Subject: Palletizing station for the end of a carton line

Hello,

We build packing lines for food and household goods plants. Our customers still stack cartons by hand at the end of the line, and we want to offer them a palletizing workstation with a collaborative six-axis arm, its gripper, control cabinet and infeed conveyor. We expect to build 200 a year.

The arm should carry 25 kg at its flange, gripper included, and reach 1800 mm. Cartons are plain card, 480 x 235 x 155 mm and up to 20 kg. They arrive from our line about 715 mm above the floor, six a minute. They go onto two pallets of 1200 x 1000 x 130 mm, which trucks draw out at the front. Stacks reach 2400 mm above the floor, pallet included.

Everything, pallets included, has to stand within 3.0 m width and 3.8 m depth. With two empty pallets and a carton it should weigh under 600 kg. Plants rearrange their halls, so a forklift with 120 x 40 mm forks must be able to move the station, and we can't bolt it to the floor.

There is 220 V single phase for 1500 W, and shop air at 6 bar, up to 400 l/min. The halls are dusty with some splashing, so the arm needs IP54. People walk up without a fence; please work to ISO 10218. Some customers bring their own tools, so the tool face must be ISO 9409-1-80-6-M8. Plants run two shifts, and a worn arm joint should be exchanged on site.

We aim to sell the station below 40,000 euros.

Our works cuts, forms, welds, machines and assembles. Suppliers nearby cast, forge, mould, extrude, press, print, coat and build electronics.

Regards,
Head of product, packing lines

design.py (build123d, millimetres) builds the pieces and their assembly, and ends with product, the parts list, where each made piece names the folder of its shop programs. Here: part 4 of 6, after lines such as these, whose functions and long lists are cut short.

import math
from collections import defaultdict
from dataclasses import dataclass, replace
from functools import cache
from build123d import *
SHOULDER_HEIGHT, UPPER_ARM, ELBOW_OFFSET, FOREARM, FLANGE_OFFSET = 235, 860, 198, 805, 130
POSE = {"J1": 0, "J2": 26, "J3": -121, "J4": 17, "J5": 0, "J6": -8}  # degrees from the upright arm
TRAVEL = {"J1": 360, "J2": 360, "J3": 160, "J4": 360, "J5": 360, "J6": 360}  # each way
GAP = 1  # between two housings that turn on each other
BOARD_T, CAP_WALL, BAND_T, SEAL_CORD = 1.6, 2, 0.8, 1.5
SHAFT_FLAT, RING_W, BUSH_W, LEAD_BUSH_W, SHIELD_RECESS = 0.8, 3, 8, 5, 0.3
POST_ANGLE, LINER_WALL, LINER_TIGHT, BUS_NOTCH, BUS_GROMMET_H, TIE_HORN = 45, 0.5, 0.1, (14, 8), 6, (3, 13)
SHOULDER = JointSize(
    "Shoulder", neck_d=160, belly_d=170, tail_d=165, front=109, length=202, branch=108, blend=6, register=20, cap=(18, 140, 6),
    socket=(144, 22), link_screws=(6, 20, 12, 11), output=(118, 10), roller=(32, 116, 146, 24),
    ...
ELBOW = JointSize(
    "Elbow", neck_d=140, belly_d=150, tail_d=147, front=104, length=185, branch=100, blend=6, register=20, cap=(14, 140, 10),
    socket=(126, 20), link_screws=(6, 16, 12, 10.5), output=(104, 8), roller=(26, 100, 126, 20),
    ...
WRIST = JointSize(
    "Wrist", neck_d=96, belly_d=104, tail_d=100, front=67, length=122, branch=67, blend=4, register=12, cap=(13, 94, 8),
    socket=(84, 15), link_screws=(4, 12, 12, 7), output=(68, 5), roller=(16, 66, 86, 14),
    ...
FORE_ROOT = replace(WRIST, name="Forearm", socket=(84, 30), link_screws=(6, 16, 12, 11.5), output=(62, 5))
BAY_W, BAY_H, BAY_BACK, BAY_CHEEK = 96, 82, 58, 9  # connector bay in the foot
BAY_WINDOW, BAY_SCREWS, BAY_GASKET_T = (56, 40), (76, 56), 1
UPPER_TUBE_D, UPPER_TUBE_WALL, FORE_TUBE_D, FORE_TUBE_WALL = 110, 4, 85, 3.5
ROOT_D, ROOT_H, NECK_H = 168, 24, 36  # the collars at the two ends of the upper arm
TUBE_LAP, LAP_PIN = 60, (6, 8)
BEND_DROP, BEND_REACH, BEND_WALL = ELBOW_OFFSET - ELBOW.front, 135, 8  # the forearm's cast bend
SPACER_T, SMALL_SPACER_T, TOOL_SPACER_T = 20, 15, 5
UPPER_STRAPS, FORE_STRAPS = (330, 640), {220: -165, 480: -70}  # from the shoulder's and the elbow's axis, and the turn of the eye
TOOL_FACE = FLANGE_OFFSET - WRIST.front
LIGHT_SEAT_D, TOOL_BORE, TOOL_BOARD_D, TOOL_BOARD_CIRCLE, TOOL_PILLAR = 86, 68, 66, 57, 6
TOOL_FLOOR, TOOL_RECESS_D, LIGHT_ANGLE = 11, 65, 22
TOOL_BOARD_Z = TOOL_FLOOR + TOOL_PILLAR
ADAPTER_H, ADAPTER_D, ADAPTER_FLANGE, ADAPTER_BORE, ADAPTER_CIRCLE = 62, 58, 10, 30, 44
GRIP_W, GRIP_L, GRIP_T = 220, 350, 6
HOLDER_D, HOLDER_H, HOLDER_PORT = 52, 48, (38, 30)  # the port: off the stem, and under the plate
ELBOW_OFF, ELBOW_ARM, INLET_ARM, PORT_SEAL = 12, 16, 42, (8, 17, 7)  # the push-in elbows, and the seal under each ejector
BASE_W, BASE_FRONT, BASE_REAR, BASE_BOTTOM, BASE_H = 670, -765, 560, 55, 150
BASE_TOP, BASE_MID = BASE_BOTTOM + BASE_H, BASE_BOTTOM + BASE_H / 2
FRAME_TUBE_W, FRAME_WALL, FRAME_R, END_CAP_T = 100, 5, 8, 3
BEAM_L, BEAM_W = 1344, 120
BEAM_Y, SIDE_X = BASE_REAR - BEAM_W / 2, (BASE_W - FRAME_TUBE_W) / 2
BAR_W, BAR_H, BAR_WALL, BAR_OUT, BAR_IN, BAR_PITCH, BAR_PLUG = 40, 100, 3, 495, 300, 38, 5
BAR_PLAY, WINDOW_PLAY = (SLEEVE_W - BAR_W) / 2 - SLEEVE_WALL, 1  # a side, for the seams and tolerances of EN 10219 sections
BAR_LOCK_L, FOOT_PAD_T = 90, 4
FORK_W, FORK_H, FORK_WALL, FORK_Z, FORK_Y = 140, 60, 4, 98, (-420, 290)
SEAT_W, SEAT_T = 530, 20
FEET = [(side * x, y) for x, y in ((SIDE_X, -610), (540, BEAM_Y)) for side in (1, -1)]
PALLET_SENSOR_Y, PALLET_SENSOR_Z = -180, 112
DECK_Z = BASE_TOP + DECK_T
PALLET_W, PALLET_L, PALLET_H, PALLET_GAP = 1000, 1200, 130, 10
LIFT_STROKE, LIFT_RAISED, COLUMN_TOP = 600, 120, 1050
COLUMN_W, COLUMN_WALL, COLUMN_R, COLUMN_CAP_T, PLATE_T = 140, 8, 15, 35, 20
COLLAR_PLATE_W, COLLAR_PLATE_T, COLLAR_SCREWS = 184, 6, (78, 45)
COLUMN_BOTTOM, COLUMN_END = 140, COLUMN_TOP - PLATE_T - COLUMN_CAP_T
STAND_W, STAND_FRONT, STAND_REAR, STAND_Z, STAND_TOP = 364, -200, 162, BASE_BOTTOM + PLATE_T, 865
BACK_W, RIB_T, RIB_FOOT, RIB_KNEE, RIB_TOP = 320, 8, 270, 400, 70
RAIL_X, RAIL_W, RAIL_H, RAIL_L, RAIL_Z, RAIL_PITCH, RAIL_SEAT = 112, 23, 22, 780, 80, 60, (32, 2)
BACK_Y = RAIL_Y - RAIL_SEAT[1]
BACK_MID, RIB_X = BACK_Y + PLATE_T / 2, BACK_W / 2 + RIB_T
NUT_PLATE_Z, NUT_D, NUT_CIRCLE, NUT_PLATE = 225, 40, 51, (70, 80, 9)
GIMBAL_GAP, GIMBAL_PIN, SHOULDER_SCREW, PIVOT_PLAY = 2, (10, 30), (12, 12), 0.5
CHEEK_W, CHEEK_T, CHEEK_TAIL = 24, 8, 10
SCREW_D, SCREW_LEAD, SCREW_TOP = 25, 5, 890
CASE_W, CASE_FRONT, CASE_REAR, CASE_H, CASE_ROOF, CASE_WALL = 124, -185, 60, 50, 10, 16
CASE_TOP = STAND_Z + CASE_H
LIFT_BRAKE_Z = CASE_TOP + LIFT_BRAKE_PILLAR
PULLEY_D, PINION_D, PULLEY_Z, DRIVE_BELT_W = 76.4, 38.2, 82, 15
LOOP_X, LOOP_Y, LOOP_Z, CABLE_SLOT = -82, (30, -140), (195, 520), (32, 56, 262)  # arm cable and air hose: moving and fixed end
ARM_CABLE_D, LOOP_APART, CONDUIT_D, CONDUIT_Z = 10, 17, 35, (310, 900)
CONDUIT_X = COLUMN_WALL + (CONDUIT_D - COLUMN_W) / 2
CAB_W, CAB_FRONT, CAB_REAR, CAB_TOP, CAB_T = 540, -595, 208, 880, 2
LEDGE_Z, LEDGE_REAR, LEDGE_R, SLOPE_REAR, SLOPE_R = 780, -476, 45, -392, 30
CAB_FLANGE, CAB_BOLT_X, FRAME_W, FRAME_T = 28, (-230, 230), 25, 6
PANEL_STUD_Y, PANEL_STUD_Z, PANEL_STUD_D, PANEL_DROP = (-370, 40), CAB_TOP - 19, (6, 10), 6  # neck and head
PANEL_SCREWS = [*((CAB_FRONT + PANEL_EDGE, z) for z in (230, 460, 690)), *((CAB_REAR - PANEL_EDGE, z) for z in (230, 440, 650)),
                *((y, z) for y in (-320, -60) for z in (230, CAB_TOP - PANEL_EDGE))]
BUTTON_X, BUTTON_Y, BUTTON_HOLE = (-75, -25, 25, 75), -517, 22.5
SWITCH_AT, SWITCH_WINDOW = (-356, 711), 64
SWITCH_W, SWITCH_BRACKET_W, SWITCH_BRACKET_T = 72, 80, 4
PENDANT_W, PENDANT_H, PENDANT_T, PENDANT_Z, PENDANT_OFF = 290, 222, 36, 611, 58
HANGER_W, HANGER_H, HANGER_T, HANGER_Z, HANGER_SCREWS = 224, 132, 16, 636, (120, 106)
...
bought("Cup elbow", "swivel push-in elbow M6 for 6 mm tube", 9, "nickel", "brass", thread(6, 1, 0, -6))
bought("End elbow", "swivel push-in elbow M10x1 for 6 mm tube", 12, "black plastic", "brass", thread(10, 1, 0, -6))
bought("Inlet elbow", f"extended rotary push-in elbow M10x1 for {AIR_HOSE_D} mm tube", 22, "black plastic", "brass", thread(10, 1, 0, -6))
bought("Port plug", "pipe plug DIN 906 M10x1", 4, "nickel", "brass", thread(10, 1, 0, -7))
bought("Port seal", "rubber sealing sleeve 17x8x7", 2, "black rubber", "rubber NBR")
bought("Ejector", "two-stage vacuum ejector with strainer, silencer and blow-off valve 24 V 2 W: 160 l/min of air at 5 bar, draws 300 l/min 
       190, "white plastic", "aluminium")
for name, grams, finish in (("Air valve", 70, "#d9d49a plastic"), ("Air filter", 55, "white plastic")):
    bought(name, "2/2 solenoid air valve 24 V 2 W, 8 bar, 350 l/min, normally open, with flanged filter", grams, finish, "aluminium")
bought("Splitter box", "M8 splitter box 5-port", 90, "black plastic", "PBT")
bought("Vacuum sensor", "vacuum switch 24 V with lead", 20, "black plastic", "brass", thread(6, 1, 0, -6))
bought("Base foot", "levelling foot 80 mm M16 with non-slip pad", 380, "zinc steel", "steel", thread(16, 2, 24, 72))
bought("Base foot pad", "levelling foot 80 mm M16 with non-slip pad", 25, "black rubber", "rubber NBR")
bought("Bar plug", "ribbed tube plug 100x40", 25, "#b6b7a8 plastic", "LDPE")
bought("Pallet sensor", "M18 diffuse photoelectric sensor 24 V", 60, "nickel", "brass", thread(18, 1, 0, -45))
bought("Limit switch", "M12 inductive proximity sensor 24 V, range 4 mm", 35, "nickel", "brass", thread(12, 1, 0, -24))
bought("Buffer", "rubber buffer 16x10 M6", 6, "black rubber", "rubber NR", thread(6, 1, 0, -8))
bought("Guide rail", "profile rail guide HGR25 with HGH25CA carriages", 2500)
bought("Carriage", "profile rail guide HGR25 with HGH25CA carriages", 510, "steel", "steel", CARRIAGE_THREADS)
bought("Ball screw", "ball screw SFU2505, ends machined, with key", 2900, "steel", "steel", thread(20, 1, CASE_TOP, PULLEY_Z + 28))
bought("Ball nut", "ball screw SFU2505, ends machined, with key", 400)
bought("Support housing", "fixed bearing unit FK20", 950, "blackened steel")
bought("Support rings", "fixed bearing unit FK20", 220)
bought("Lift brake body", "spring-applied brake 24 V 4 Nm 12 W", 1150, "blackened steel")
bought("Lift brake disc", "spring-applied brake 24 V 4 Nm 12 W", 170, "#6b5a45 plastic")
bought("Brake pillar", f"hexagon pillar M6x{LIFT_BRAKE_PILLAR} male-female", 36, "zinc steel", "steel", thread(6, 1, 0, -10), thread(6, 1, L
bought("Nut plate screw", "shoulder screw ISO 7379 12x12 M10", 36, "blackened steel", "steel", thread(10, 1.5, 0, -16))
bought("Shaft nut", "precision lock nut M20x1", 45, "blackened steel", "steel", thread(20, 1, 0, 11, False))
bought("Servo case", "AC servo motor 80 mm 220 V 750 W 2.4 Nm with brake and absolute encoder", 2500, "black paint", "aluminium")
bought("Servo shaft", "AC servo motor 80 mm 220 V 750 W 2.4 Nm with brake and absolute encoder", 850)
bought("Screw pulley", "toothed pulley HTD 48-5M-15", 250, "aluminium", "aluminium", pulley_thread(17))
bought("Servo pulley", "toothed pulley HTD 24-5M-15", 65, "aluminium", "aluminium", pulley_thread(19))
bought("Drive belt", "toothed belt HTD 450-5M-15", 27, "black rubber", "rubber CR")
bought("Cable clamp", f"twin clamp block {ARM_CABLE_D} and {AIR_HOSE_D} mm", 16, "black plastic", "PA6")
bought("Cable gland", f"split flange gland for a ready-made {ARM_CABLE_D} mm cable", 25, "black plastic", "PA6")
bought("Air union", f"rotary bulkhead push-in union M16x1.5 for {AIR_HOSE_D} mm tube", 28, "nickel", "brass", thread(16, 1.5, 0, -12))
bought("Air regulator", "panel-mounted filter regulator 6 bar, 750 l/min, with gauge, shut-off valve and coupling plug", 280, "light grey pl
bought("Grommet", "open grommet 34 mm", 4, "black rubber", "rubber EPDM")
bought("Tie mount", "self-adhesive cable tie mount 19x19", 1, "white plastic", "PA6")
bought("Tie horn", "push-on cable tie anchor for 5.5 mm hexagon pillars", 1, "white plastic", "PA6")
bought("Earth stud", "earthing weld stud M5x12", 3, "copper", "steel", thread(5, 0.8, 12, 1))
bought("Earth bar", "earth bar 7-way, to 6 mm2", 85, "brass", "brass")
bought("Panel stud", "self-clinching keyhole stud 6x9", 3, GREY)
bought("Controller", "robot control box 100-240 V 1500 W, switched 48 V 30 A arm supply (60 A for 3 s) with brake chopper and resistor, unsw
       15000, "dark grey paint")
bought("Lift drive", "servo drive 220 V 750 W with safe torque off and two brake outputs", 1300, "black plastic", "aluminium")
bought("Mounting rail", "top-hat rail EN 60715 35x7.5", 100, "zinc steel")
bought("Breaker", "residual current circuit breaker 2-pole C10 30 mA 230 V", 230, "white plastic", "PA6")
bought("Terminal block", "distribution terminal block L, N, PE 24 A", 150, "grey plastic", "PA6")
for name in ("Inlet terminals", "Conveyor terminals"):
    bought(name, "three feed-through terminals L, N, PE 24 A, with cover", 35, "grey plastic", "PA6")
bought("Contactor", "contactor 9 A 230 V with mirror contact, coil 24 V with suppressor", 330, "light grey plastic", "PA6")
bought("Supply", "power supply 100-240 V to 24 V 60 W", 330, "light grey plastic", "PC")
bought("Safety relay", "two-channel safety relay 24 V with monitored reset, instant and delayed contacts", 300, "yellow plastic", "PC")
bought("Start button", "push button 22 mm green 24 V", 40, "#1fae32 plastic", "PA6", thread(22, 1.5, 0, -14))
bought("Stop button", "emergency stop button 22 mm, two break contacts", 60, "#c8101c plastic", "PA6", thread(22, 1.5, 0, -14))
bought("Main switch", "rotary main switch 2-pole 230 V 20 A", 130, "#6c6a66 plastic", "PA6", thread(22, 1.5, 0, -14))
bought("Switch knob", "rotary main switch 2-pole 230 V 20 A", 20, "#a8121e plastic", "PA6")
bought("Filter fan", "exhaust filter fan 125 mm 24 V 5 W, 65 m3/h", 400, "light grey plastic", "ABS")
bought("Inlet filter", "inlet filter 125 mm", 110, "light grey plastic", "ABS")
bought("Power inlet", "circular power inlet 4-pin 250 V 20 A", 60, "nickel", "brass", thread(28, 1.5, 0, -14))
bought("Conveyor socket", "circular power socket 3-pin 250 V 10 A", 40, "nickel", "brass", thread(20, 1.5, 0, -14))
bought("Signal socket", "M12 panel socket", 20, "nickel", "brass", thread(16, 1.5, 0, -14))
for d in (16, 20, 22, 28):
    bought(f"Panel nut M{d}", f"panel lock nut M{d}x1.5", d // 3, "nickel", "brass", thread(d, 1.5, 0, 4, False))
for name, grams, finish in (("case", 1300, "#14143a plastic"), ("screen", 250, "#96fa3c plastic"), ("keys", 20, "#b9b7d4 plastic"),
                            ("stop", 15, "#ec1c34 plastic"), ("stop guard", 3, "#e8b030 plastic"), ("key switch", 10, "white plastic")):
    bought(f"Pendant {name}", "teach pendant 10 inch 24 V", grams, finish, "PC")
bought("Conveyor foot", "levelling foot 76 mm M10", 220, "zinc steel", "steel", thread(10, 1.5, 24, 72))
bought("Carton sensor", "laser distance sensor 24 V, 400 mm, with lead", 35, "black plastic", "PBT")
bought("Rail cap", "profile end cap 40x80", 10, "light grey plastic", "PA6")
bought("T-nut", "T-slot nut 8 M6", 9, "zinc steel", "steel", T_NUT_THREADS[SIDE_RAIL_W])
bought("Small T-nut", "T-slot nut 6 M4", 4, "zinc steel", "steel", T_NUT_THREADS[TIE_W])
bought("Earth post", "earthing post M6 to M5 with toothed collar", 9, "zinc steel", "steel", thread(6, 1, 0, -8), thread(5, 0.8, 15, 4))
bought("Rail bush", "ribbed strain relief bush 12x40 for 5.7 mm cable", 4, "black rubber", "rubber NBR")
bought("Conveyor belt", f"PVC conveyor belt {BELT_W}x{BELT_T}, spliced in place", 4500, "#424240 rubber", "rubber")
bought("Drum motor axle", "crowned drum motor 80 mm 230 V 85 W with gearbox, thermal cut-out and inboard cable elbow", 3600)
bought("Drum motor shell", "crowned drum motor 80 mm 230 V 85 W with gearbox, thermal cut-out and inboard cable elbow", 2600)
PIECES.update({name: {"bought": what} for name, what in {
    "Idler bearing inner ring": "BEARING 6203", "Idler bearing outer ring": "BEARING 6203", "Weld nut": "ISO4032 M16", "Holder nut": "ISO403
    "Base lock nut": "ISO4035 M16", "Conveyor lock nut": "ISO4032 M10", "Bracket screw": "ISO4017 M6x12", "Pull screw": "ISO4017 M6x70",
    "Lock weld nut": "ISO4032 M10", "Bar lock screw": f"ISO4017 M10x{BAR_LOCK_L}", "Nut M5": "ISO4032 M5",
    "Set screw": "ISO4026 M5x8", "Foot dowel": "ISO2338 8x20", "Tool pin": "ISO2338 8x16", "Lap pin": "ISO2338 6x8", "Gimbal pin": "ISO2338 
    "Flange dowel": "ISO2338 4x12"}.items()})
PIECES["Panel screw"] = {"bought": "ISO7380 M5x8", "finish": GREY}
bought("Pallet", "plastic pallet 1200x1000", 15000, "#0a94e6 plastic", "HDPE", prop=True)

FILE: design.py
bought("Carton", "filled carton", 12000, "#d4ba90 plastic", "card", prop=True)

# ---------------------------------------------------------------- Places, joins and order of assembly

# Screws and pillars in lift, arm and gripper go in with medium thread locker, and air fittings with thread sealant
# Bands and the drive belt are endless, and are drawn over their seats; the order has them wound in place
PLACES, BODIES, JOINS, ORDER = defaultdict(list), defaultdict(list), [], []
JOINTS, COUPLES, DRIVES, STOPS = [], [], [], []
HERE = Location()
SCREW_NAMES = {"ISO4762": "Cap screw", "ISO7380": "Button screw", "ISO10642": "Countersunk screw"}


def place(piece, body, *frames):
    """Sets copies of a piece on a body, and gives their names."""
    names = [f"{piece}-{len(PLACES[piece]) + k + 1}" for k in range(len(frames))]
    PLACES[piece] += frames
    BODIES[body] += names
    return names


def join(some, others, how):
    JOINS.extend([a, b, how] for a in some for b in others)


class Bench:
    """A sub-assembly that is built aside, or without a name the station itself. Places and sides are given in its frame."""

    def __init__(self, name, body, frame=HERE):
        self.name, self.body, self.frame, self.steps = name, body, frame, [] if name else ORDER

    def put(self, names, side="+Z", travel=60):
        side = FACING[side] if isinstance(side, str) else side
        self.steps.append({"put": names, "from": way(self.frame * side), "travel": travel} if self.steps else {"put": names})
        return names

    def set(self, piece, *frames, body=None):
        return place(piece, body or self.body, *(self.frame * frame for frame in frames or [HERE]))

    def fit(self, piece, *frames, side="+Z", travel=60, body=None):
        return self.put(self.set(piece, *frames, body=body), side, travel)

    def wrap(self, piece, frame, body=None):
        self.steps.append({"put": self.set(piece, frame, body=body), "in_place": "wound"})
        return self.steps[-1]["put"]

    def insert(self, piece, frames, travel, body=None):
        """Each copy comes in along its own Z."""
        sides = defaultdict(list)
        for frame in frames:
            sides[tuple(way(frame))].append(frame)
        return [name for some in sides.values() for name in self.fit(piece, *some, side=some[0], travel=travel, body=body)]

    def screw(self, holes, length, frame=HERE, standard=None, body=None, travel=None):
        standard = standard or ("ISO10642" if holes.countersink else "ISO4762")
        size = f"M{holes.screw or holes.d}x{length}"
        PIECES[piece := f"{SCREW_NAMES[standard]} {size}"] = {"bought": f"{standard} {size}"}
        return self.insert(piece, [frame * seat for seat in holes.seats], travel or length + 12 + sum(holes.counterbore[1:]), body)

    def take(self, bench, side="+Z", travel=60):
        first = not any("put" in step for step in self.steps)
        ORDER.append({"group": bench.name, "steps": bench.steps})
        self.steps.append({"put": [f"@{bench.name}"]}) if first else self.put([f"@{bench.name}"], side, travel)

    def mount(self, piece, frame, d):
        """A part that goes through the cabinet's wall, with its nut behind."""
        names = self.insert(piece, [frame], 60)
        self.insert(f"Panel nut M{d}", [frame * Pos(0, 0, -CAB_T) * FACING["-Z"]], 45)
        return names


def hinge(name, on, moves, frame, axis=None, **more):
    JOINTS.append({"name": name, "type": "hinge", "on": on, "moves": moves, "at": point(frame), "axis": axis or way(frame), **more})


STATION = Bench(None, "station")


def fit_foot(bench, kind, frame, seat):
    """A levelling foot, with the lock nut that is drawn up against its seat."""
    foot = Bench(f"{kind} foot {len(PLACES[f'{kind} foot']) + 1}", "station", bench.frame * frame)
    foot.put(foot.set(f"{kind} foot") + (foot.set("Base foot pad") if kind == "Base" else []))
    foot.fit(f"{kind} lock nut", Pos(0, 0, seat) * FACING["-Z"])
    bench.take(foot, "-Z")


def build_base():
    base = Bench("base", "station")
    right = base.fit("Side tube", Pos(SIDE_X, 0))
    forks = base.fit("Fork pocket", *(Pos(0, y, FORK_Z) for y in FORK_Y), side="-X", travel=120)
    left = base.fit("Side tube", Pos(-SIDE_X, 0), side="-X", travel=120)
    front_frame, beam_frame = Pos(0, BASE_FRONT + FRAME_TUBE_W / 2, BASE_MID), Pos(0, BEAM_Y, BASE_MID)
    front = base.fit("Front tube", front_frame, side="-Y")
    beam = base.fit("Rear beam", beam_frame, side="+Y")
    ends = [Rot(0, 0, 0), Rot(0, 0, 180)]
    join(base.insert("Front tube cap", [front_frame * end * Pos(BASE_W / 2 - END_CAP_T, 0) * FACING["+X"] for end in ends], 20), front, "weld")
    caps = base.insert("Beam cap", [beam_frame * end * Pos(BEAM_L / 2 - END_CAP_T, 0) * FACING["+X"] for end in ends], 20)
    join(caps, beam + base.fit("Bar sleeve", beam_frame, side="+X", travel=BEAM_L + 10), "weld")
    seat = base.fit("Column seat", Pos(0, 0, BASE_BOTTOM - SEAT_T), side="-Z")
    join(right + left, forks + front + beam + seat, "weld")
    for nut, tube in zip(base.insert("Weld nut", at("-Z", *((x, y, BASE_BOTTOM) for x, y in FEET)), 20), right + left + beam + beam):
        join([nut], [tube], "weld")
    for x, y in FEET:
        fit_foot(base, "Base", Pos(x, y), BASE_BOTTOM - 14.8)
    for end in (HERE, Rot(0, 180, 0)):
        mouth = beam_frame * Pos(0, -BAR_PLAY, -BAR_PLAY) * end * Pos(BEAM_L / 2, 0)
        bar = base.fit("Extension bar", mouth, side=end * FACING["+X"], travel=BAR_IN + 10)
        join(base.fit("Bar plug", mouth * Pos(BAR_OUT, 0), side=end * FACING["+X"], travel=20), bar, "press")
    locks = [beam_frame * spot for spot in REAR_BEAM_HOLES[0].spots]
    join(base.insert("Lock weld nut", locks, 20), beam, "weld")
    base.insert("Bar lock screw", [beam_frame * spot for spot in lock_spots(BAR_WALL - BAR_W / 2 - BAR_PLAY + BAR_LOCK_L)], 110)
    base.insert("Pallet sensor", PALLET_SENSORS, 60)
    STATION.take(base)


# Each sits in a side tube's inner wall, out of the pallet's way, and looks through the outer one.
PALLET_SENSORS = [Pos(side * (BASE_W / 2 - FRAME_TUBE_W), PALLET_SENSOR_Y, PALLET_SENSOR_Z) * FACING[inward] for side, inward in ((1, "-X"), (-1, "+X"))]
RAISED, LIFT_BRAKE = Pos(0, 0, LIFT_RAISED), Pos(0, 0, LIFT_BRAKE_Z)


def build_column():
    spindle = Bench("ball screw", "column")
    spindle.put(spindle.set("Ball screw", body="lift screw") + spindle.set("Ball nut", RAISED))
    gimbal = Bench("gimbal", "column", RAISED)
    outer, _ = gimbal.fit("Gimbal ring"), gimbal.fit("Nut plate")
    join(gimbal.insert("Gimbal pin", [spot * Pos(0, 0, -GIMBAL_PIN[1]) for spot in GIMBAL_HOLES[1].spots], 40), outer, "press")
    spindle.take(gimbal, travel=SCREW_TOP)
    spindle.screw(BALL_NUT_HOLES, 25, RAISED)

    drive, top = Bench("lift drive", "station"), Pos(0, 0, CASE_TOP)
    drive.fit("Belt case")
    stick_tie_mounts(drive, "Belt case")
    drive.put(drive.set("Support housing", top) + drive.set("Support rings", top, body="lift screw"))
    drive.screw(SUPPORT_HOLES, 25, top)
    drive.insert("Brake pillar", BELT_CASE_HOLES[4].spots, 70)
    drive.put(drive.set("Lift brake body", LIFT_BRAKE) + drive.set("Lift brake disc", LIFT_BRAKE, body="lift screw"))
    drive.screw(LIFT_BRAKE_HOLES, 25, LIFT_BRAKE)
    motor = Bench("lift motor", "station")
    motor.fit("Motor plate")
    motor.put(motor.set("Servo case", SERVO_AXIS * top) + motor.set("Servo shaft", SERVO_AXIS * top, body="lift rotor"))
    motor.screw(SERVO_HOLES, 20, SERVO_AXIS * top)
    drive.take(spindle, travel=140)
    drive.insert("Shaft nut", [top * FACING["-Z"]], 60, "lift screw")
    for bench, piece, axis, bore, body in ((drive, "Screw pulley", HERE, 17, "lift screw"), (motor, "Servo pulley", SERVO_AXIS, 19, "lift rotor")):
        bench.fit(piece, axis * Pos(0, 0, PULLEY_Z), side="-Z", body=body)
        bench.insert("Set screw", [axis * Pos(bore / 2 + 7, 0, PULLEY_Z + SET_SCREW_Z) * FACING["+X"]], 60, body)
    drive.take(motor)
    drive.screw(MOTOR_PLATE_SLOTS, 25)
    drive.wrap("Drive belt", Pos(0, 0, PULLEY_Z + 2))

    ram = Bench("lift tube", "column", RAISED)
    tube = ram.fit("Lift tube")
    join(tube, ram.fit("Cable conduit", Pos(CONDUIT_X, LOOP_Y[0], CONDUIT_Z[0]), travel=COLUMN_END - CONDUIT_Z[0] + 10), "weld")
    slide = ram.fit("Slide plate", side="+Y")
    join(tube, slide + ram.fit("Column cap", Pos(0, 0, COLUMN_END)), "weld")
    join(tube + slide, [ram.fit("Slide cheek", Pos(x * (COLUMN_W + CHEEK_T) / 2, 0), side=side)[0] for x, side in ((1, "+X"), (-1, "-X"))], "weld")
    ram.fit("Carriage", *CARRIAGE_PLACES, side="+Y")
    ram.screw(SLIDE_PLATE_HOLES[0], 25)

    stand = Bench("column", "station")
    foot = stand.fit("Stand foot")
    ribs = [stand.fit("Stand rib", Pos(side * (BACK_W + RIB_T) / 2, 0), side=facing)[0] for side, facing in ((1, "+X"), (-1, "-X"))]
    join(foot, ribs, "weld")  # with the ribs screwed to a jig of the back's width
    stand.fit("Stand back", side="+Y")
    stand.screw(STAND_FOOT_HOLES[3], 25)
    for facing, side in (("+X", 1), ("-X", -1)):
        stand.screw(clear("stand back", rib_spots(facing, side * RIB_X), 10, RIB_T), 25)
    stand.fit("Guide rail", Pos(-RAIL_X, 0), Pos(RAIL_X, 0), side="-Y")
    for x in (-RAIL_X, RAIL_X):
        stand.screw(RAIL_HOLES, 25, Pos(x, 0))
    stand.insert("Limit switch", STAND_BACK_HOLES[1].spots, 40)
    stand.insert("Buffer", STAND_FOOT_HOLES[1].spots, 20)
    stand.take(drive, "-Y", 300)
    stand.screw(STAND_FOOT_HOLES[2], 25)
    stand.take(ram, travel=SCREW_TOP)
    stand.insert("Nut plate screw", [RAISED * spot for spot in GIMBAL_HOLES[0].spots], 32, "column")
    stand.insert("Cable clamp", [RAISED * MOVING_CLAMP], 20, "column")
    stand.screw(CLAMP_HOLES, 25, RAISED * MOVING_CLAMP, body="column")
    stand.fit("Stop plate", side="+Y")
    stand.screw(STOP_PLATE_HOLES[0], 25)
    stand.insert("Buffer", at("-Z", *((x, y, STAND_TOP) for x, y in BUFFERS)), 20)
    STATION.take(stand, travel=200)
    STATION.screw(STAND_FOOT_HOLES[0], 40)
    STATION.fit("Deck", Pos(0, 0, BASE_TOP), travel=COLUMN_TOP)
    STATION.screw(DECK_HOLES[0], 16, Pos(0, 0, BASE_TOP))

    low, high = -LIFT_RAISED, LIFT_STROKE - LIFT_RAISED
    JOINTS.append({"name": "lift", "type": "slide", "on": "station", "moves": "column", "at": [0, 0, NUT_PLATE_Z + LIFT_RAISED], "axis": [0, 0, 1], "range": [low, high]})
    STOPS.extend({"joint": "lift", "at": end, "between": ["Slide plate-1", buffer]} for end, buffer in ((low, "Buffer-1"), (high, "Buffer-3")))
    hinge("lift screw", "station", "lift screw", top)
    hinge("lift rotor", "station", "lift rotor", SERVO_AXIS * top)
    COUPLES.append({"follows": "lift screw", "drive": "lift", "ratio": -360 / SCREW_LEAD, "between": ["Ball screw-1", "Ball nut-1"], "unit": True})
    COUPLES.append({"follows": "lift rotor", "drive": "lift screw", "between": ["Servo pulley-1", "Screw pulley-1"], "belt": "Drive belt-1"})
    # The servo always bears the column's weight; if that torque vanishes, the belt has failed, and the drive lets the screw's brake close.
    # The servo could push 5400 N without end; its drive is limited to these forces, for the sake of belt and stops.
    DRIVES.append({"joint": "lift", "by": ["Servo case-1", "Servo shaft-1"], "rated": 2700, "peak": 5400, "speed": 75, "brake": True})


SWITCH_FRAME = Pos(CAB_W / 2 - FRAME_T, *SWITCH_AT) * FACING["+X"]
NEAR_LEG = Pos(CONVEYOR_X - LEG_X - LEG_W / 2, CONVEYOR_FRONT + CONVEYOR_L / 2 - LEG_Y)
EARTH_STUDS = {  # each lead leaves along its stud's X; the stud outside the rear wall takes the conveyor's
    "Stand rib": Pos(RIB_X, 70, 740) * FACING["+X"] * Rot(0, 0, -110), "Hood": Pos(150, -150, CAB_TOP - CAB_T) * FACING["-Z"] * Rot(0, 0, 90),
    "Rear wall": rear_frame(-165, 300) * Rot(0, 0, 90),
    "Switch panel": Pos(CAB_W / 2, -130, 815) * FACING["-X"] * Rot(0, 0, 90), "Service panel": Pos(-CAB_W / 2, -150, 830) * FACING["+X"] * Rot(0, 0, -90)}

TIES = {  # the copy that each tie mount sticks to, and where
    "lift brake": ("Belt case-1", Pos(CASE_W / 2, -50, CASE_TOP - 20) * FACING["+X"] * Rot(0, 0, 90)),
    **{name: (f"Stand rib-{k}", Pos(x, y, z) * FACING[side] * Rot(0, 0, 90)) for k, x, side, places in (
        (1, RIB_X, "+X", {"mains": (-50, 490), "fan": (20, 550), "right sensors": (-95, 300)}),
        (2, -RIB_X, "-X", {"conveyor": (0, 420), "limits ahead": (20, 570), "left sensors": (-95, 300), "air": (30, 630)})) for name, (y, z) in places.items()},
    "limits": ("Stand back-1", Pos(-100, BACK_Y + PLATE_T, 570) * FACING["+Y"]),
    "drive mains": ("Electrical plate-1", Pos(-10, PANEL_Y, 785) * FACING["-Y"]),
    "foot": ("Arm foot-1", RAISED * Pos(0, 8 - BAY_BACK, COLUMN_TOP + BAY_H - 6) * FACING["+Y"]),
    **{f"{name} {level}": ("Leg-1", NEAR_LEG * Pos(0, y, z) * FACING["-X"]) for name, y in (("motor", -14), ("sensor", 14)) for level, z in (("high", 540), ("low", 320))},
    **{f"rail {k}": ("Side rail-1", Pos(CONVEYOR_X - CONVEYOR_W / 2, EYE_Y + y, SLOT_Z - 14) * FACING["-X"] * QUARTER) for k, y in enumerate((-100, 100, 300), 1)}}


def stick_tie_mounts(bench, *hosts):
    for host, frame in TIES.values():
        if host.startswith(hosts):
            join(bench.insert("Tie mount", [frame], 15), [host], "glue")


def fit_earth_stud(bench, host):
    join([f"{host}-1"], bench.insert("Earth stud", [EARTH_STUDS[host]], 20), "weld")
    bench.insert("Nut M5", [EARTH_STUDS[host] * Pos(0, 0, 2)], 20)


def bolt_to_sheet(bench, holes, length, frame=HERE, standard="ISO7380"):
    bench.screw(holes, length, frame, standard)
    bench.insert("Nut M5", [frame * spot * Pos(0, 0, -holes.depth - PANEL_T) * FACING["-Z"] for spot in holes.spots], 12)


def through_the_side(screws, rise, inward):
    """The cabinet's screws go in by its open sides."""
    for screw, (x, _), y in zip(screws, CAB_BOLTS, inward):
        ORDER.append({"put": [screw], "path": [[0, 0, rise], [0, y, 15], [x, 0, 0]]})


def build_cabinet():
    plate = Bench("electrical plate", "station")
    plate.fit("Electrical plate")
    plate.fit("Earth bar", side="-Y")
    bolt_to_sheet(plate, EARTH_BAR_HOLES, 25, standard="ISO4762")
    plate.insert("Grommet", GROMMET_HOLES.spots, 20)
    rail = plate.fit("Mounting rail", side="-Y")
    bolt_to_sheet(plate, DIN_HOLES, 10)
    for name, (x, *_) in DIN_UNITS.items():
        join(plate.fit(name, Pos(x, PANEL_Y, DIN_Z), side="-Y"), rail, "snap")
    plate.fit("Lift drive", side="-Y")
    bolt_to_sheet(plate, DRIVE_HOLES, 12)
    plate.fit("Loop bracket", side="+Y")
    bolt_to_sheet(plate, LOOP_BRACKET_HOLES[0], 12)
    plate.insert("Cable clamp", [FIXED_CLAMP], 20)
    bolt_to_sheet(plate, CLAMP_HOLES, 30, FIXED_CLAMP, "ISO4762")
    STATION.take(plate, "-Y", 120)
    STATION.screw(PANEL_FOOT_HOLES, 12)
    for stay in (Pos(0, 0, STAY_Z), Pos(0, 0, STAY_Z) * Rot(0, 180, 0)):
        STATION.fit("Plate stay", stay, side=stay * FACING["+X"])
        STATION.screw(clear("stand rib", at("+X", *((RIB_X + PANEL_T, y, 0) for y in STAY_Y)), 6, PANEL_T), 12, stay, "ISO7380")
    bolt_to_sheet(STATION, PANEL_STAY_HOLES, 12)
    fit_earth_stud(STATION, "Stand rib")
    stick_tie_mounts(STATION, "Stand", "Electrical plate")
    STATION.fit("Controller")
    STATION.screw(CONTROLLER_HOLES, 12)

    shell = Bench("cabinet", "station")
    hood = shell.fit("Hood")
    fit_earth_stud(shell, "Hood")
    wall = shell.fit("Rear wall", side="+Y")
    fit_earth_stud(shell, "Rear wall")
    frames = [shell.fit("Side frame", Pos(side * (CAB_W - FRAME_T) / 2, 0), side=facing)[0] for side, facing in ((1, "+X"), (-1, "-X"))]
    join(hood, wall + frames, "weld")
    join(wall, frames, "weld")
    join(frames[:1], shell.fit("Switch bracket", Pos(CAB_W / 2 - FRAME_T, 0), side="-X"), "weld")
    shell.put(shell.set("Main switch", SWITCH_FRAME) + shell.set("Switch knob", SWITCH_FRAME, body="main switch"), "+X")
    shell.insert("Panel nut M22", [SWITCH_FRAME * Pos(0, 0, -SWITCH_BRACKET_T) * FACING["-Z"]], CAB_W)
    collar = Pos(0, 0, CAB_TOP + COLLAR_PLATE_T)
    shell.fit("Collar plate", Pos(0, 0, CAB_TOP))
    shell.fit("Collar", collar)
    shell.fit("Collar ring", Pos(0, 0, CAB_TOP - CAB_T - COLLAR_PLATE_T), side="-Z")
    shell.screw(COLLAR_HOLES, 40, collar)
    hanger = Bench("hanger", "station", HANGER_FRAME)
    hanger.fit("Pendant hanger")
    hanger.fit("Hanger pin", *HOOK_PLACES)
    hanger.screw(HANGER_PIN_HOLES, 30)
    shell.take(hanger, "-Y")
    shell.screw(HANGER_HOLES, 16, HANGER_FRAME)
    shell.insert("Nut M5", [HANGER_FRAME * spot * Pos(0, 0, -HANGER_T - CAB_T) * FACING["-Z"] for spot in HANGER_HOLES.spots], 60)
    STATION.take(shell, travel=COLUMN_TOP)
    STATION.screw(CAB_FLANGE_HOLES, 10)
    through_the_side(ORDER.pop()["put"], 30, [60, 60, -50, -50])
    for piece, x in zip(["Start button"] * 3 + ["Stop button"], BUTTON_X):
        STATION.mount(piece, Pos(x, BUTTON_Y, LEDGE_Z), 22)
    for piece, (x, z, d) in REAR_SOCKETS.items():
        STATION.mount(piece, rear_frame(x, z), d)
    for frame in (*(rear_frame(*socket) for socket in SENSOR_SOCKETS), PENDANT_SOCKET_FRAME):
        STATION.mount("Signal socket", frame, SENSOR_SOCKET_D)
    hinge("main switch", "station", "main switch", SWITCH_FRAME, range=[0, 90], holds_by=["Main switch-1", "Switch knob-1"])
    join(STATION.insert("Filter fan", [rear_frame(*FAN_AT)], 60), wall, "snap")


def close_cabinet():
    for piece, x, inward in (("Switch panel", 1, "-X"), ("Service panel", -1, "+X")):
        side = Bench(piece.lower(), "station")
        panel = side.fit(piece, Pos(x * (CAB_W + CAB_T) / 2, 0))
        join(panel, side.insert("Panel stud", stud_spots(inward, x * CAB_W / 2), 20), "press")
        fit_earth_stud(side, piece)
        if piece == "Service panel":
            join(side.insert("Inlet filter", [Pos(-CAB_W / 2 - CAB_T, *INLET_AT) * FACING["-X"] * QUARTER], 30), panel, "snap")
        ORDER.extend([{"group": side.name, "steps": side.steps}, {"put": [f"@{side.name}"], "path": [[0, 0, PANEL_DROP], [60 * x, 0, 0]]}])
    for x, facing in ((1, "+X"), (-1, "-X")):
        STATION.insert("Panel screw", at(facing, *((x * (CAB_W / 2 + CAB_T), y, z) for y, z in PANEL_SCREWS)), 20)
    face = PENDANT_FRAME * Pos(0, 0, PENDANT_T)
    pendant = [name for part in ("case", "screen", "keys") for name in STATION.set(f"Pendant {part}", PENDANT_FRAME)]
    pendant += STATION.set("Pendant stop guard", face * Pos(*PENDANT_STOP)) + STATION.set("Pendant stop", face * Pos(*PENDANT_STOP))
    pendant += STATION.set("Pendant key switch", face * Pos(*PENDANT_KEY), face * Pos(*PENDANT_KEY) * Pos(26, 0))
    ORDER.append({"put": pendant, "path": [[0, 0, 9], [0, -40, 0]]})
    join(pendant[:1], ["Hanger pin-1", "Hanger pin-2"], "rests")


MODULES = {}


def build_joint(axis, j, case, case_body, output, output_body):
    """One joint module on its bench. case and output are the frames of its housing and of its output flange."""
    rotor_body, turned = f"{axis} rotor", case.inverse() * output
    own, shared, z = (lambda part: f"{j.name} {part}"), (lambda part: f"{j.kind} {part}"), (lambda height: Pos(0, 0, height))

    def bearing(bench, height, side):
        outer, inner = bench.set(shared("bearing outer ring"), z(height), body=case_body), bench.set(shared("bearing inner ring"), z(height), body=rotor_body)
        bench.put(outer + inner, side)
        return outer, inner

    module = Bench(axis, case_body, case)
    housing = module.fit(own("housing"))
    module.put(module.set(own("roller outer ring")) + module.set(own("roller inner ring"), turned, body=output_body), "-Z")
    module.screw(outer_ring_holes(j), j.case_screws[2])
    flexspline = module.set(own("flexspline"), turned, body=output_body)
    module.put(module.set(own("circular spline")) + flexspline, travel=j.length)

    hub = Bench(f"{axis} output", output_body, output)
    flange, tube = hub.fit(own("output flange")), hub.fit(own("output shaft"))
    join(flange, tube, "glue")
    join(hub.fit(own("shaft liner"), side="-Z", travel=j.length), tube, "press")
    module.take(hub, "-Z", j.length)
    for holes, length in zip(output_flange_holes(j), (j.hub_screws[2], j.cup_screws[2])):
        module.screw(holes, length, turned, body=output_body)

    # The bearings are pressed on by their inner rings, and the wave generator is keyed on, while the shaft lies on the bench.
    spindle = Bench(f"{axis} motor shaft", rotor_body, case)
    shaft, rotor = spindle.fit(own("motor shaft")), spindle.fit(own("rotor"), travel=90)
    join(rotor, shaft, "glue")
    (front_outer, front_inner), (_, rear_inner) = bearing(spindle, j.front_bearing, "-Z"), bearing(spindle, j.rear_bearing, "+Z")
    join(front_inner + rear_inner + spindle.fit(shared("tail bush"), z(j.shaft_to - BUSH_W), travel=20), shaft, "press")
    if j.kind == "Large":
        join(spindle.fit("Bearing circlip", z(j.front_bearing), side="-Z", travel=50), shaft, "snap")
    front = Bench(f"{axis} front flange", case_body, case)
    seat = front.fit(own("front flange"))
    join(front.fit(shared("shaft seal"), z(j.spline[2] + 0.5), side="-Z", travel=20), seat, "press")
    spindle.take(front, "-Z")
    join(front_outer, seat, "glue")  # retaining compound
    wave = spindle.fit(own("wave generator"), side="-Z")
    join(spindle.fit(shared("circlip"), z(j.wave_from), side="-Z", travel=20), shaft, "snap")
    module.take(spindle, travel=j.length)
    module.screw(front_flange_holes(j)[0], j.spline_screws[2])

    module.fit(shared("wave spring"), z(j.rear_bearing + j.bearing[3]), travel=90)
    rear = Bench(f"{axis} rear flange", case_body, case)
    seat = rear.fit(own("rear flange"))
    join(rear.insert(f"Lead bush {j.leads[2]}", [rear_flange_holes(j)[2].spots[0] * z(-LEAD_BUSH_W)], 20), seat, "press")
    stator = rear.fit(own("stator"), side="-Z")
    rear.screw(rear_flange_holes(j)[3], j.posts[3])
    module.take(rear, travel=j.length)
    module.screw(rear_flange_holes(j)[0], j.rear[3])

    brake, disc = module.set(shared("brake body"), z(j.rear_to)), module.set(shared("brake disc"), z(j.rear_to), body=rotor_body)
    module.put(brake + disc, travel=90)
    module.screw(brake_holes(j), j.brake[3], z(j.rear_to))
    join(module.fit(shared("motor encoder ring"), z(j.shaft_to - RING_W), body=rotor_body), shaft, "glue")  # retaining compound
    join(module.fit(shared("output encoder ring"), z(j.tube_to - RING_W), body=output_body), tube, "glue")
    head = module.fit("Encoder head", head_frame(j, j.brake_to))
    module.screw(HEAD_HOLES, 12, head_frame(j, j.brake_to))
    module.insert(f"Pillar {j.board[2]}", pillar_spots(j, j.rear_to), 70)
    if j.kind == "Large":
        bridge = module.fit("Heat bridge", z(j.rear_to), travel=70)
        module.screw(BRIDGE_HOLES, 25, z(j.rear_to))
        join(module.fit("Gap pad", z(j.rear_to + BRIDGE_H)), bridge, "glue")
    board = module.fit(shared("drive board"), z(j.board_z))
    grommet = module.fit(shared("bus grommet"), notch_frame(j))
    join(grommet, board, "snap")
    pillars = module.insert(f"Pillar {j.board[3]}", pillar_spots(j, j.board_z + BOARD_T), 40)
    horn = module.fit("Tie horn", horn_frame(j), travel=20)
    join(horn, pillars[1:2], "press")

    hinge(rotor_body, case_body, rotor_body, case * z(j.stack_from))
    DRIVES.append({"joint": axis, "by": stator + rotor, "rated": j.torque[0], "peak": j.torque[1], "speed": j.speed, "brake": True})
    MODULES[axis] = dict(size=j, case=case, output=output, body=case_body, gear=wave + flexspline, housing=housing[0], flange=flange[0],
                         stator=stator[0], brake=brake[0], head=head[0], board=board[0], horn=horn[0], grommet=grommet[0])
    return module


def couple(bench, j, frame, body):
    """The ring of screws that holds a spigot in its socket, and the band over them."""
    bench.screw(socket_holes(j), j.link_screws[1], frame, body=body)
    bench.wrap(f"{j.name} band", frame, body)


def pin_laps(bench, holes, frame, ends):
    for spots, sleeve in zip((holes.spots[:4], holes.spots[4:]), ends):
        join(bench.insert("Lap pin", [frame * spot * Pos(0, 0, -LAP_PIN[1] - 0.1) for spot in spots], 15), [sleeve], "press")


ARM_BASE = RAISED * Pos(0, 0, COLUMN_TOP)
OUTPUT_1 = ARM_BASE * FOOT_SOCKET
CASE_1 = OUTPUT_1 * Rot(0, 0, POSE["J1"])
OUTPUT_2 = CASE_1 * branch_frame(SHOULDER)
CASE_2 = OUTPUT_2 * Rot(0, 0, POSE["J2"])
CASE_3 = CASE_2 * Pos(UPPER_ARM, 0, SHOULDER.front - ELBOW.front) * Rot(0, 0, 180)
OUTPUT_3 = CASE_3 * Rot(0, 0, 180 + POSE["J3"])
CASE_4 = OUTPUT_3 * Pos(FOREARM, 0, WRIST.front - BEND_DROP) * Rot(0, 180, 0)
OUTPUT_4 = CASE_4 * Rot(0, 0, -POSE["J4"])
CASE_5 = OUTPUT_4 * branch_frame(WRIST).inverse()
OUTPUT_5 = CASE_5 * Rot(0, 0, POSE["J5"] - 90)
CASE_6 = OUTPUT_5 * branch_frame(WRIST).inverse()
OUTPUT_6 = CASE_6 * Rot(0, 0, POSE["J6"] + 90)
FLANGE = OUTPUT_6 * Pos(0, 0, -TOOL_FACE)
GRIPPER = FLANGE * Pos(0, 0, -ADAPTER_H)
WIRE_SPACERS = [case * branch_frame(j) * Pos(0, 0, 50) * FACING["-Z"] for case, j in ((CASE_2, SHOULDER), (CASE_3, ELBOW))]
FORE_SPACERS = [end * Pos(0, 0, 50) * FACING["-Z"] for end in (OUTPUT_3 * BEND_MOUTH, CASE_4 * branch_frame(WRIST))]
TOOL_SPACER = Pos(0, 0, -GAP - WRIST.socket[1] - TOOL_SPACER_T - 0.5)
HOSE_HOLDERS = [*(("Upper arm", UPPER_TUBE_D, CASE_2 * Pos(x, 0, SHOULDER.front) * FACING["+X"]) for x in UPPER_STRAPS),
                *(("Forearm", FORE_TUBE_D, OUTPUT_3 * Pos(x, 0, -BEND_DROP) * FACING["+X"] * Rot(0, 0, angle)) for x, angle in FORE_STRAPS.items())]
LINKS = ["column", "shoulder", "upper arm", "forearm", "wrist 1", "wrist 2", "tool"]


def build_arm():
    """The arm is built and tested on its own foot, and is then bolted to the column and plugged in through the foot's bay."""
    arm = Bench("arm", "column")
    arm.fit("Arm foot", ARM_BASE)
    stick_tie_mounts(arm, "Arm foot")
    arm.take(build_joint("J1", SHOULDER, CASE_1, "shoulder", OUTPUT_1, "column"), OUTPUT_1)
    couple(arm, SHOULDER, OUTPUT_1, "column")
    arm.take(build_joint("J2", SHOULDER, CASE_2, "upper arm", OUTPUT_2, "shoulder"), OUTPUT_2)
    couple(arm, SHOULDER, OUTPUT_2, "shoulder")

    root, neck = CASE_2 * branch_frame(SHOULDER), CASE_3 * branch_frame(ELBOW)
    upper = Bench("upper arm tube", "upper arm")
    ends = upper.fit("Upper arm root", root)
    tube = upper.fit("Upper arm tube", root * Pos(0, 0, ROOT_H), side=root, travel=80)
    ends = ends + upper.fit("Upper arm neck", neck, side=root, travel=80)
    join(tube, ends, "glue")
    pin_laps(upper, UPPER_TUBE_PINS, root * Pos(0, 0, ROOT_H), ends)
    for spacer, end in zip(upper.insert("Wire spacer", WIRE_SPACERS, 80), ends):
        join([spacer], [end], "press")
    arm.take(upper, root)
    couple(arm, SHOULDER, root, "upper arm")
    arm.take(build_joint("J3", ELBOW, CASE_3, "upper arm", OUTPUT_3, "forearm"), root)
    couple(arm, ELBOW, neck, "upper arm")

    arm.fit("Forearm bend", OUTPUT_3, side=OUTPUT_3 * FACING["-Z"], body="forearm")
    couple(arm, ELBOW, OUTPUT_3, "forearm")
    near, far = OUTPUT_3 * BEND_MOUTH, CASE_4 * branch_frame(WRIST)
    fore = Bench("forearm tube", "forearm")
    ends = fore.fit("Forearm root", near)
    tube = fore.fit("Forearm tube", near, side=near, travel=80)
    ends = ends + fore.fit("Forearm end", far, side=near, travel=80)
    join(tube, ends, "glue")
    pin_laps(fore, FORE_TUBE_PINS, near, ends)
    for spacer, end in zip(fore.insert("Small wire spacer", FORE_SPACERS, 80), ends):
        join([spacer], [end], "press")
    arm.take(fore, near)
    couple(arm, FORE_ROOT, near, "forearm")
    arm.take(build_joint("J4", WRIST, CASE_4, "forearm", OUTPUT_4, "wrist 1"), near)
    couple(arm, WRIST, far, "forearm")
    arm.take(build_joint("J5", WRIST, CASE_5, "wrist 1", OUTPUT_5, "wrist 2"), OUTPUT_4 * FACING["-Z"])
    couple(arm, WRIST, OUTPUT_4, "wrist 1")
    arm.take(build_joint("J6", WRIST, CASE_6, "wrist 2", OUTPUT_6, "tool"), OUTPUT_5 * FACING["-Z"])
    couple(arm, WRIST, OUTPUT_5, "wrist 2")

    flange, board = Bench("tool flange", "tool", FLANGE), Pos(0, 0, TOOL_BOARD_Z)
    flange.fit("Tool flange")
    flange.insert(f"Pillar {TOOL_PILLAR}", [spot * Pos(0, 0, TOOL_FLOOR - BOARD_T) for spot in TOOL_BOARD_HOLES.spots], 20)
    flange.fit("Tool board", board)
    flange.screw(TOOL_BOARD_HOLES, 5, board)
    head = Bench("tool head", "tool", OUTPUT_6)
    barrel = head.fit("Tool head")
    join(head.insert("Flange dowel", [spot * Pos(0, 0, -TOOL_DOWELS.depth) for spot in TOOL_DOWELS.spots], 15), barrel, "press")
    head.insert("Tool socket", TOOL_SOCKET_THREAD.spots, 20)
    head.fit("Light ring", Pos(0, 0, TOOL_SEAT), side="-Z")
    head.take(flange, "-Z")
    head.screw(TOOL_FLANGE_HOLES[0], 16, Pos(0, 0, -TOOL_FACE))
    join(head.fit("Tool wire spacer", TOOL_SPACER), barrel, "press")
    arm.take(head, OUTPUT_6 * FACING["-Z"])
    couple(arm, WRIST, OUTPUT_6, "tool")

    for (axis, module), on, moves in zip(MODULES.items(), LINKS, LINKS[1:]):
        j, case, body = module["size"], module["case"], module["body"]
        arm.insert(f"{j.name} cap seal", [case * Pos(0, 0, j.length - 0.8 * SEAL_CORD)], 30, body)
        arm.insert(f"{j.name} cap", [case * Pos(0, 0, j.length)], 30, body)
        arm.insert("Sealing screw", [case * spot for spot in pillar_spots(j, j.pillar_top + CAP_WALL)], 20, body)
        sense = -1 if axis == "J4" else 1  # J2, J3 and J4 count the same way round
        hinge(axis, on, moves, case * Pos(0, 0, j.roller_end / 2), way(case, 0, 0, sense), range=[-TRAVEL[axis] - POSE[axis], TRAVEL[axis] - POSE[axis]])
        COUPLES.append({"follows": f"{axis} rotor", "drive": axis, "ratio": sense * j.ratio * (1 if body == moves else -1), "between": module["gear"], "unit": True})

    top = ARM_BASE * Pos(0, 0, -PLATE_T)
    STATION.insert("Air union", [RAISED * AIR_UNION], 20, "column")
    plate = STATION.fit("Top plate", top, body="column")
    STATION.screw(TOP_PLATE_HOLES[0], 25, top, body="column")
    STATION.insert("Cable gland", [ARM_BASE], 20, "column")
    STATION.screw(GLAND_HOLES, 16, ARM_BASE, body="column")
    join(STATION.insert("Foot dowel", [top * spot * Pos(0, 0, -12) for spot in TOP_PLATE_HOLES[2].spots], 20, "column"), plate, "press")
    STATION.take(arm)
    STATION.screw(FOOT_BOLTS, 35, ARM_BASE, body="column")
    for screw, spot in zip(ORDER.pop()["put"], FOOT_BOLTS.spots):
        ORDER.append({"put": [screw], "path": [[0, 0, 45], [*point(spot)[:2], 0]]})
    for name, _, frame in HOSE_HOLDERS:
        join(STATION.wrap(f"{name} hose holder", frame, name.lower()), [f"{name} tube-1"], "tie")
    cover = ARM_BASE * BAY_FRAME * Pos(0, 0, 0.8 * BAY_GASKET_T)
    STATION.insert("Bay gasket", [ARM_BASE * BAY_FRAME], 70, "column")
    STATION.insert("Bay cover", [cover], 70, "column")
    STATION.screw(BAY_COVER_HOLES, 10, cover, "ISO7380", "column")


CUP_ELBOWS = [place * Pos(0, 0, -GRIP_T) * HOLDER_SIDE * Rot(0, 0, 220 if place.position.X * way(place, 1, 0, 0)[0] > 0 else -40) for place in CUP_PLACES]
END_ELBOWS = MANIFOLD_HOLES[3].spots
INLET_ELBOW = MANIFOLD_HOLES[5].spots[0]


def build_gripper():
    pin = STATION.insert("Tool pin", [FLANGE * TOOL_FLANGE_HOLES[2].spots[0] * Pos(0, 0, -8)], 20, "tool")
    join(pin, ["Tool flange-1"], "press")
    STATION.fit("Gripper adapter", GRIPPER, side=GRIPPER * FACING["-Z"], body="tool")
    STATION.screw(ADAPTER_HOLES[0], 20, GRIPPER, body="tool")
    plate = Bench("gripper plate", "tool", GRIPPER)
    plate.fit("Gripper plate")
    plate.fit("Cup holder", *(frame * Pos(0, 0, -GRIP_T) for frame in CUP_PLACES), side="-Z")
    plate.insert("Holder nut", CUP_PLACES, 40)
    plate.put([name for piece, (_, frames) in GRIPPER_BLOCKS.items() for name in plate.set(piece, *frames)])
    for size, frames in GRIPPER_BLOCKS.values():
        for frame in frames:
            plate.screw(block_holes(size), 20, frame)
    tool = Bench(None, "tool", GRIPPER)
    tool.take(plate, "-Z")
    tool.screw(GRIPPER_PLATE_HOLES[0], 20)
    manifold = Bench("manifold", "tool", GRIPPER)
    manifold.fit("Manifold")
    manifold.insert("Cup fitting", MANIFOLD_HOLES[1].spots, 15)
    manifold.insert("Vacuum sensor", MANIFOLD_HOLES[2].spots, 15)
    manifold.insert("Port plug", MANIFOLD_HOLES[4].spots, 15)
    manifold.insert("End elbow", END_ELBOWS, 15)
    manifold.insert("Inlet elbow", [INLET_ELBOW], 15)
    tool.fit("Port seal", *(port * Pos(0, 0, -(GRIP_T + PORT_SEAL[2]) / 2) for port in SUCTION_PORTS), side="-Z")
    tool.take(manifold, "-Z")
    tool.screw(MANIFOLD_HOLES[0], 40)
    for elbow in CUP_ELBOWS:
        tool.insert("Cup elbow", [elbow], 15)
    tool.fit("Suction cup", *(frame * Pos(0, 0, -GRIP_T - HOLDER_H) for frame in CUP_PLACES), side="-Z")


CONVEYOR = Pos(CONVEYOR_X, CONVEYOR_FRONT + CONVEYOR_L / 2)
HEAD_DRUM, TAIL_DRUM = (Pos(0, y, DRUM_Z) * FACING["+X"] for y in (-DRUM_Y, TAIL_Y))
EYES = [Pos(-LEG_X, y - CONVEYOR.position.Y, CONVEYOR_H) for y in (EYE_Y, EYE_Y + EYE_PITCH)]
EARTH_POST = Pos(-CONVEYOR_W / 2, 60 - DRUM_Y, RAIL_CORE_Z[0]) * FACING["-X"]

def build_conveyor():
    ends = (-LEG_Y, LEG_Y)
    bracket_y = [end * (DRUM_Y - y) for end in (-1, 1) for y in BRACKET_SCREWS]
    frame = Bench("conveyor", "station", CONVEYOR)
    for side, inward, outward in ((-1, "+X", "-X"), (1, "-X", "+X")):
        half = Bench(f"conveyor side {outward}", "station", CONVEYOR)
        rail = half.fit("Side rail", Pos(side * LEG_X, 0))
        legs = [Pos(side * LEG_X, y) * Rot(0, 0, 90 - 90 * side) for y in ends]
        for spot in GUARD_HOLES.spots[side + 1:side + 3]:
            half.fit("T-nut", GUARD_FRAME * spot * Pos(0, 0, -GUARD_T), side="+Y", travel=GUARD_L + LEG_W)
        half.fit("Leg", *legs, side="-Z")
        half.screw(SIDE_RAIL_HOLES[0], 45, Pos(side * LEG_X, 0), travel=100)
        for leg in legs:
            fit_foot(half, "Conveyor", leg, LEG_BOTTOM)
        nuts = at(inward, *((side * INSIDE_X, y, SLOT_Z) for y in (*BED_SCREW_Y, *bracket_y)))
        nuts += [*(eye * EYE_HOLES.spots[0] * Pos(0, 0, -EYE_HOLES.depth) for eye in EYES), EARTH_POST] * (side < 0)
        for nut in sorted(nuts, key=lambda nut: nut.position.Y):
            half.fit("T-nut", nut, side="+Y", travel=CONVEYOR_L / 2 + 20 - nut.position.Y)
        if side < 0:
            join(half.insert("Rail bush", at(outward, (-INSIDE_X, LEAD_BUSH_Y, DRUM_Z)), 50), rail, "press")
        middle = CONVEYOR_H - SIDE_RAIL_H / 2
        join(half.insert("Rail cap", at("-Y", (side * LEG_X, -RAIL_END, middle)), 15), rail, "press")
        tail_end = Pos(side * LEG_X, RAIL_END, middle) * FACING["+Y"] * Rot(0, 0, 90 - 90 * side)
        half.insert("End plate", [tail_end], 15)
        half.screw(END_PLATE_SCREWS, 20, tail_end, "ISO7380")
        frame.take(half, outward)
        if side < 0:
            frame.insert("Earth post", [EARTH_POST], 20)
            frame.insert("Nut M5", [EARTH_POST * Pos(0, 0, 5)], 20)
            frame.fit("Brace", *(Pos(0, y, BRACE_Z) for y in ends), side=inward)
            frame.fit("Tie bar", *(Pos(0, y, TIE_Z) for y in ends), side=inward)
            for spot in NIP_GUARD_HOLES.spots:
                frame.fit("Small T-nut", spot * Pos(0, 0, -NIP_GUARD_T) * QUARTER, side=inward, travel=BRACE_L)
        for leg in legs:
            for holes in LEG_HOLES[:2]:
                frame.screw(holes, 50, leg, travel=70)
    frame.fit("Slider bed")
    frame.screw(BED_HOLES, 8, standard="ISO7380")

    head = Bench("head drum", "station", CONVEYOR)
    head.put(head.set("Drum motor axle", HEAD_DRUM) + head.set("Drum motor shell", HEAD_DRUM, body="head drum"))
    tail = Bench("tail drum", "station", CONVEYOR)
    shell = tail.fit("Idler shell", TAIL_DRUM, body="tail drum")
    mouths = [TAIL_DRUM * FACING[end] * Pos(0, 0, DRUM_L / 2) for end in ("+Z", "-Z")]
    hubs = tail.insert("Idler hub", mouths, 30, "tail drum")
    join(hubs, shell, "press")
    axle = tail.fit("Idler axle", TAIL_DRUM, side="+X", travel=DRUM_L + 20)
    for mouth, hub in zip(mouths, hubs):
        seat = mouth * Pos(0, 0, -IDLER_BEARING[4])
        outer, inner = tail.set("Idler bearing outer ring", seat, body="tail drum"), tail.set("Idler bearing inner ring", seat)
        tail.put(outer + inner, mouth, 30)
        join(outer, [hub], "press")
        join(inner, axle, "press")
    for drum, bracket, end in ((head, "Drum bracket", -1), (tail, "Tail bracket", 1)):
        for side, facing in ((-1, "-X"), (1, "+X")):
            drum.fit(bracket, Pos(side * (INSIDE_X - BRACKET_T / 2), end * DRUM_Y, DRUM_Z) * Rot(0, 0, 90 + 90 * end), side=facing)
        frame.take(drum, travel=100)
    for side, inward in ((-1, "+X"), (1, "-X")):
        frame.insert("Bracket screw", at(inward, *((side * (INSIDE_X - BRACKET_T), y, SLOT_Z) for y in bracket_y)), 24)
    # The two pull screws tension the belt and track it, from outside and while it runs.
    frame.insert("Pull screw", at("+Y", *((side * TAKE_UP_X, RAIL_END + END_PLATE_T, DRUM_Z) for side in (-1, 1))), 80)
    frame.wrap("Conveyor belt", Pos(0, (TAIL_Y - DRUM_Y) / 2, DRUM_Z))
    frame.fit("Nip guard", side="-Y")
    frame.screw(NIP_GUARD_HOLES, 10, standard="ISO7380")
    frame.steps.append({"put": frame.set("Tail guard", GUARD_FRAME), "path": [[0, 0, -80], [0, -LEG_W, 0], [CONVEYOR_W, 0, 0]]})
    frame.screw(GUARD_HOLES, 8, GUARD_FRAME, "ISO7380")
    for eye in EYES:
        frame.fit("Carton sensor", eye)
        frame.screw(EYE_HOLES, 12, eye, "ISO7380")
    STATION.take(frame, "+Y", 200)
    stick_tie_mounts(STATION, "Leg", "Side rail")
    hinge("conveyor", "station", "head drum", CONVEYOR * HEAD_DRUM)
    hinge("tail drum", "station", "tail drum", CONVEYOR * TAIL_DRUM)
    COUPLES.append({"follows": "tail drum", "drive": "conveyor", "between": ["Idler shell-1", "Drum motor shell-1"], "belt": "Conveyor belt-1"})
    DRIVES.append({"joint": "conveyor", "by": ["Drum motor axle-1", "Drum motor shell-1"], "rated": 12, "peak": 24, "speed": 360})


CARTON_PIVOT = Pos(*((a + b) / 2 for a, b in zip(CARTON_AT, CARTON_PLACED)), BELT_Z)


def load_station():
    for side, name in ((1, "right pallet"), (-1, "left pallet")):
        bay = Pos(side * ((BASE_W + PALLET_W) / 2 + PALLET_GAP), BASE_FRONT + PALLET_L / 2)
        STATION.fit("Pallet", bay, side="-Y", travel=PALLET_L, body=name)
        JOINTS.append({"name": name, "type": "slide", "on": "station", "moves": name, "at": point(bay), "axis": [0, -1, 0], "range": [0, PALLET_L], "loose": True})
    STATION.fit("Carton", Pos(*CARTON_AT, BELT_Z), body="carton")
    JOINTS.append({"name": "carton", "type": "turn-slide", "on": "station", "moves": "carton", "at": point(CARTON_PIVOT), "axis": [0, 0, 1],
                   "range": {"slide": [PALLET_H - BELT_Z, 300], "turn": [-180, 0]}, "after": {"carton.slide": CARTON_RISE, "carton.turn": -180}, "loose": True})


for stage in (build_base, build_column, build_cabinet, build_arm, build_gripper, close_cabinet, build_conveyor, load_station):
    stage()

# ---------------------------------------------------------------- Wiring and hoses
# 220 V, 10 A, in series: inlet and its terminals (L0, N0), main switch (L1, N1), 30 mA breaker, terminal block (L, N).
#   The block feeds controller, lift drive, supply and contactor; the contactor alone feeds the drum motor (L2, N2).
# 48 V, 30 A (60 A for 3 s), from the controller: with the CAN pair from board to board through every joint. The controller paces the
#   arm to 20 A of it, as the plant gives 1500 W. Each board drives its motor (J3) and brake (J4), and reads its two encoders (J5).
#   What the motors feed back goes into the controller's brake resistor (1 ohm, 100 W) from 54 V. Its chopper lies on the arm's side of the switch.
#   The wrist's three motors and brakes take 12.9 A: they hang behind a 15 A fuse on the elbow's board (its socket J6), on two AWG18 a pole.
#   Each wrist board passes the bus on (8.6 A at most) behind a 10 A fuse, on two AWG20 a pole.
# 48 V, 1 A, from the controller, not switched (TOOL): through every board to the tool board.
# 24 V, 2 A, from the tool board: air valves and blow-off valves on its two outputs, the vacuum switch on its input.
#   A TVS array at the tool socket's plug guards the RS-485 pair.
# Air, 6 bar, 320 l/min while a carton is held: from the regulator on the rear wall, beside the arm cable up the column, and along
#   the outside of the arm to the gripper's manifold; from there through a filter and a valve to each ejector.
# 24 V, 2.5 A, from the supply: safety relay and fan. Start buttons, pendant, pallet and carton sensors are fed by the controller.
# The lift drive has the servo, its brake and encoder, the ball screw's brake, and both limit switches.
# The stop buttons of cabinet and pendant lie in series in both channels of the safety relay. Its instant contacts (HALT, RUN) ramp arm
#   and lift down and drop the contactor; 1 s later its delayed ones (ARM, STO) cut their drives, and the brakes close.
#   The air valves are open without power, so that the carton stays on the cups. The third green button resets the relay, through the contactor's mirror contact.

CUT_LIST = {  # free lengths from end to hold to end
    "Arm cable": [270, 625, 905, 25, 165], "Arm hose": [1370, 312, 725, 282, 960], "Arm stop": [175], "Arm tail": [165, 380, 88], "Blow-off 1": [57],
    "Blow-off 2": [57], "Breaker": [70], "Bus J1 to J2": [58, 365, 88], "Bus J2 to J3": [59, 135, 590, 115, 59],
    "Bus J3 to J4": [103, 495, 535, 95, 42], "Bus J4 to J5": [57, 224, 42], "Bus J5 to J6": [57, 224, 42], "Bus J6 to tool": [58, 194, 8],
    "Carton sensors": [130, 210, 210, 130, 245, 230, 475], "Carton socket left": [310, 165], "Carton socket right": [305, 165],
    "Column hose": [180, 295, 590, 880], "Contactor coil": [130], "Contactor in": [59], "Contactor out": [65], "Controller mains": [165],
    "Conveyor socket": [235, 515], "Cup hose 1": [37], "Cup hose 2": [37], "Cup hose 3": [37], "Cup hose 4": [37], "Cup hose 5": [37],
    "Cup hose 6": [37], "Drum motor": [130, 290, 230, 475, 200, 575], "Earth conveyor terminals": [320], "Earth hood": [150], "Earth inlet": [68],
    "Earth service panel": [580], "Earth stand": [370], "Earth switch panel": [300], "Earth terminal block": [69], "Ejector hose 1": [68],
    "Ejector hose 2": [68], "Fan": [180, 445], "Filter hose 1": [115], "Filter hose 2": [115], "Gripper cable": [81], "J1 brake": [53],
    "J1 encoders": [40], "J1 motor": [113], "J2 brake": [53], "J2 encoders": [40], "J2 motor": [113], "J3 brake": [53], "J3 encoders": [40],
    "J3 motor": [103], "J4 brake": [41], "J4 encoders": [35], "J4 motor": [75], "J5 brake": [41], "J5 encoders": [35], "J5 motor": [75],
    "J6 brake": [41], "J6 encoders": [35], "J6 motor": [75], "Lift brake": [110, 830], "Lift bus": [165], "Lift drive mains": [195, 190],
    "Lift stop": [190], "Limit switches": [530, 330, 235, 350], "Main switch in": [215], "Main switch out": [225], "Mains": [260, 395],
    "Pallet sensor left": [295], "Pallet sensor right": [295], "Pendant": [4392], "Relay supply": [48], "Reset": [120, 125, 150],
    "Servo encoder": [470], "Servo power": [500], "Start buttons": [170, 100, 100], "Stop chain": [32, 115, 125, 100, 280], "Supply mains": [180],
    "Tool socket": [24], "Vacuum switch": [120], "Valve 1": [49], "Valve 2": [49]}
HARNESSES = []
RAW, SWITCHED, FUSED, BELT_MAINS = ({f"L{k}": "brown", f"N{k}": "blue"} for k in ("0", "1", "", "2"))
EARTH = {"PE": "green-yellow"}
SENSOR = {"+24V": "brown", "0V": "blue", "SIGNAL": "black"}
CARTON_PINS = {"+24V": "brown", "RANGE": "white", "0V": "blue", "NOSE": "black"}


def end(on, by, frame, **more):
    """The wires leave along the frame's Z, and their row runs along its X."""
    return {"on": on, "by": by, "at": point(frame), "out": way(frame), "row": way(frame, 1, 0, 0), **more}


def facing(side, *place):
    return at(side, place)[0]


def terminal(unit, side, x=0, out=22):
    """Screw terminals in the top or the underside of a unit on the rail."""
    middle, _, height, _ = DIN_UNITS[unit]
    return end(f"{unit}-1", "ferrule", Pos(middle + x, PANEL_Y - out, DIN_Z) * FACING[side] * Pos(0, 0, height / 2), pitch=4 if unit == "Safety relay" else 6)


def controller(by, x, y):
    return end("Controller-1", by, Pos(x, y, DECK_Z + CONTROLLER_SIZE[2]))


def lift_drive(by, side, y, z):
    return end("Lift drive-1", by, facing(side, DRIVE_AT[0] + 6, y, z))


def tie(name):
    return {"tie": f"Tie mount-{list(TIES).index(name) + 1}", "at": point(TIES[name][1], 0, 0, TIE_MOUNT_H + 4), "along": way(TIES[name][1], 1, 0, 0)}


def gripped(copy, frame, z=0):
    return {"by": copy, "at": point(frame, 0, 0, z), "along": way(frame)}


def pillar_tie(module):
    """A tie round the wires and the horn on the upper pillar that stands opposite the branch."""
    frame = module["case"] * horn_frame(module["size"])
    return {"tie": module["horn"], "at": point(frame, {"Large": 9, "Small": 7}[module["size"].kind], TIE_HORN[1] - 5), "along": way(frame, 0, 1, 0)}
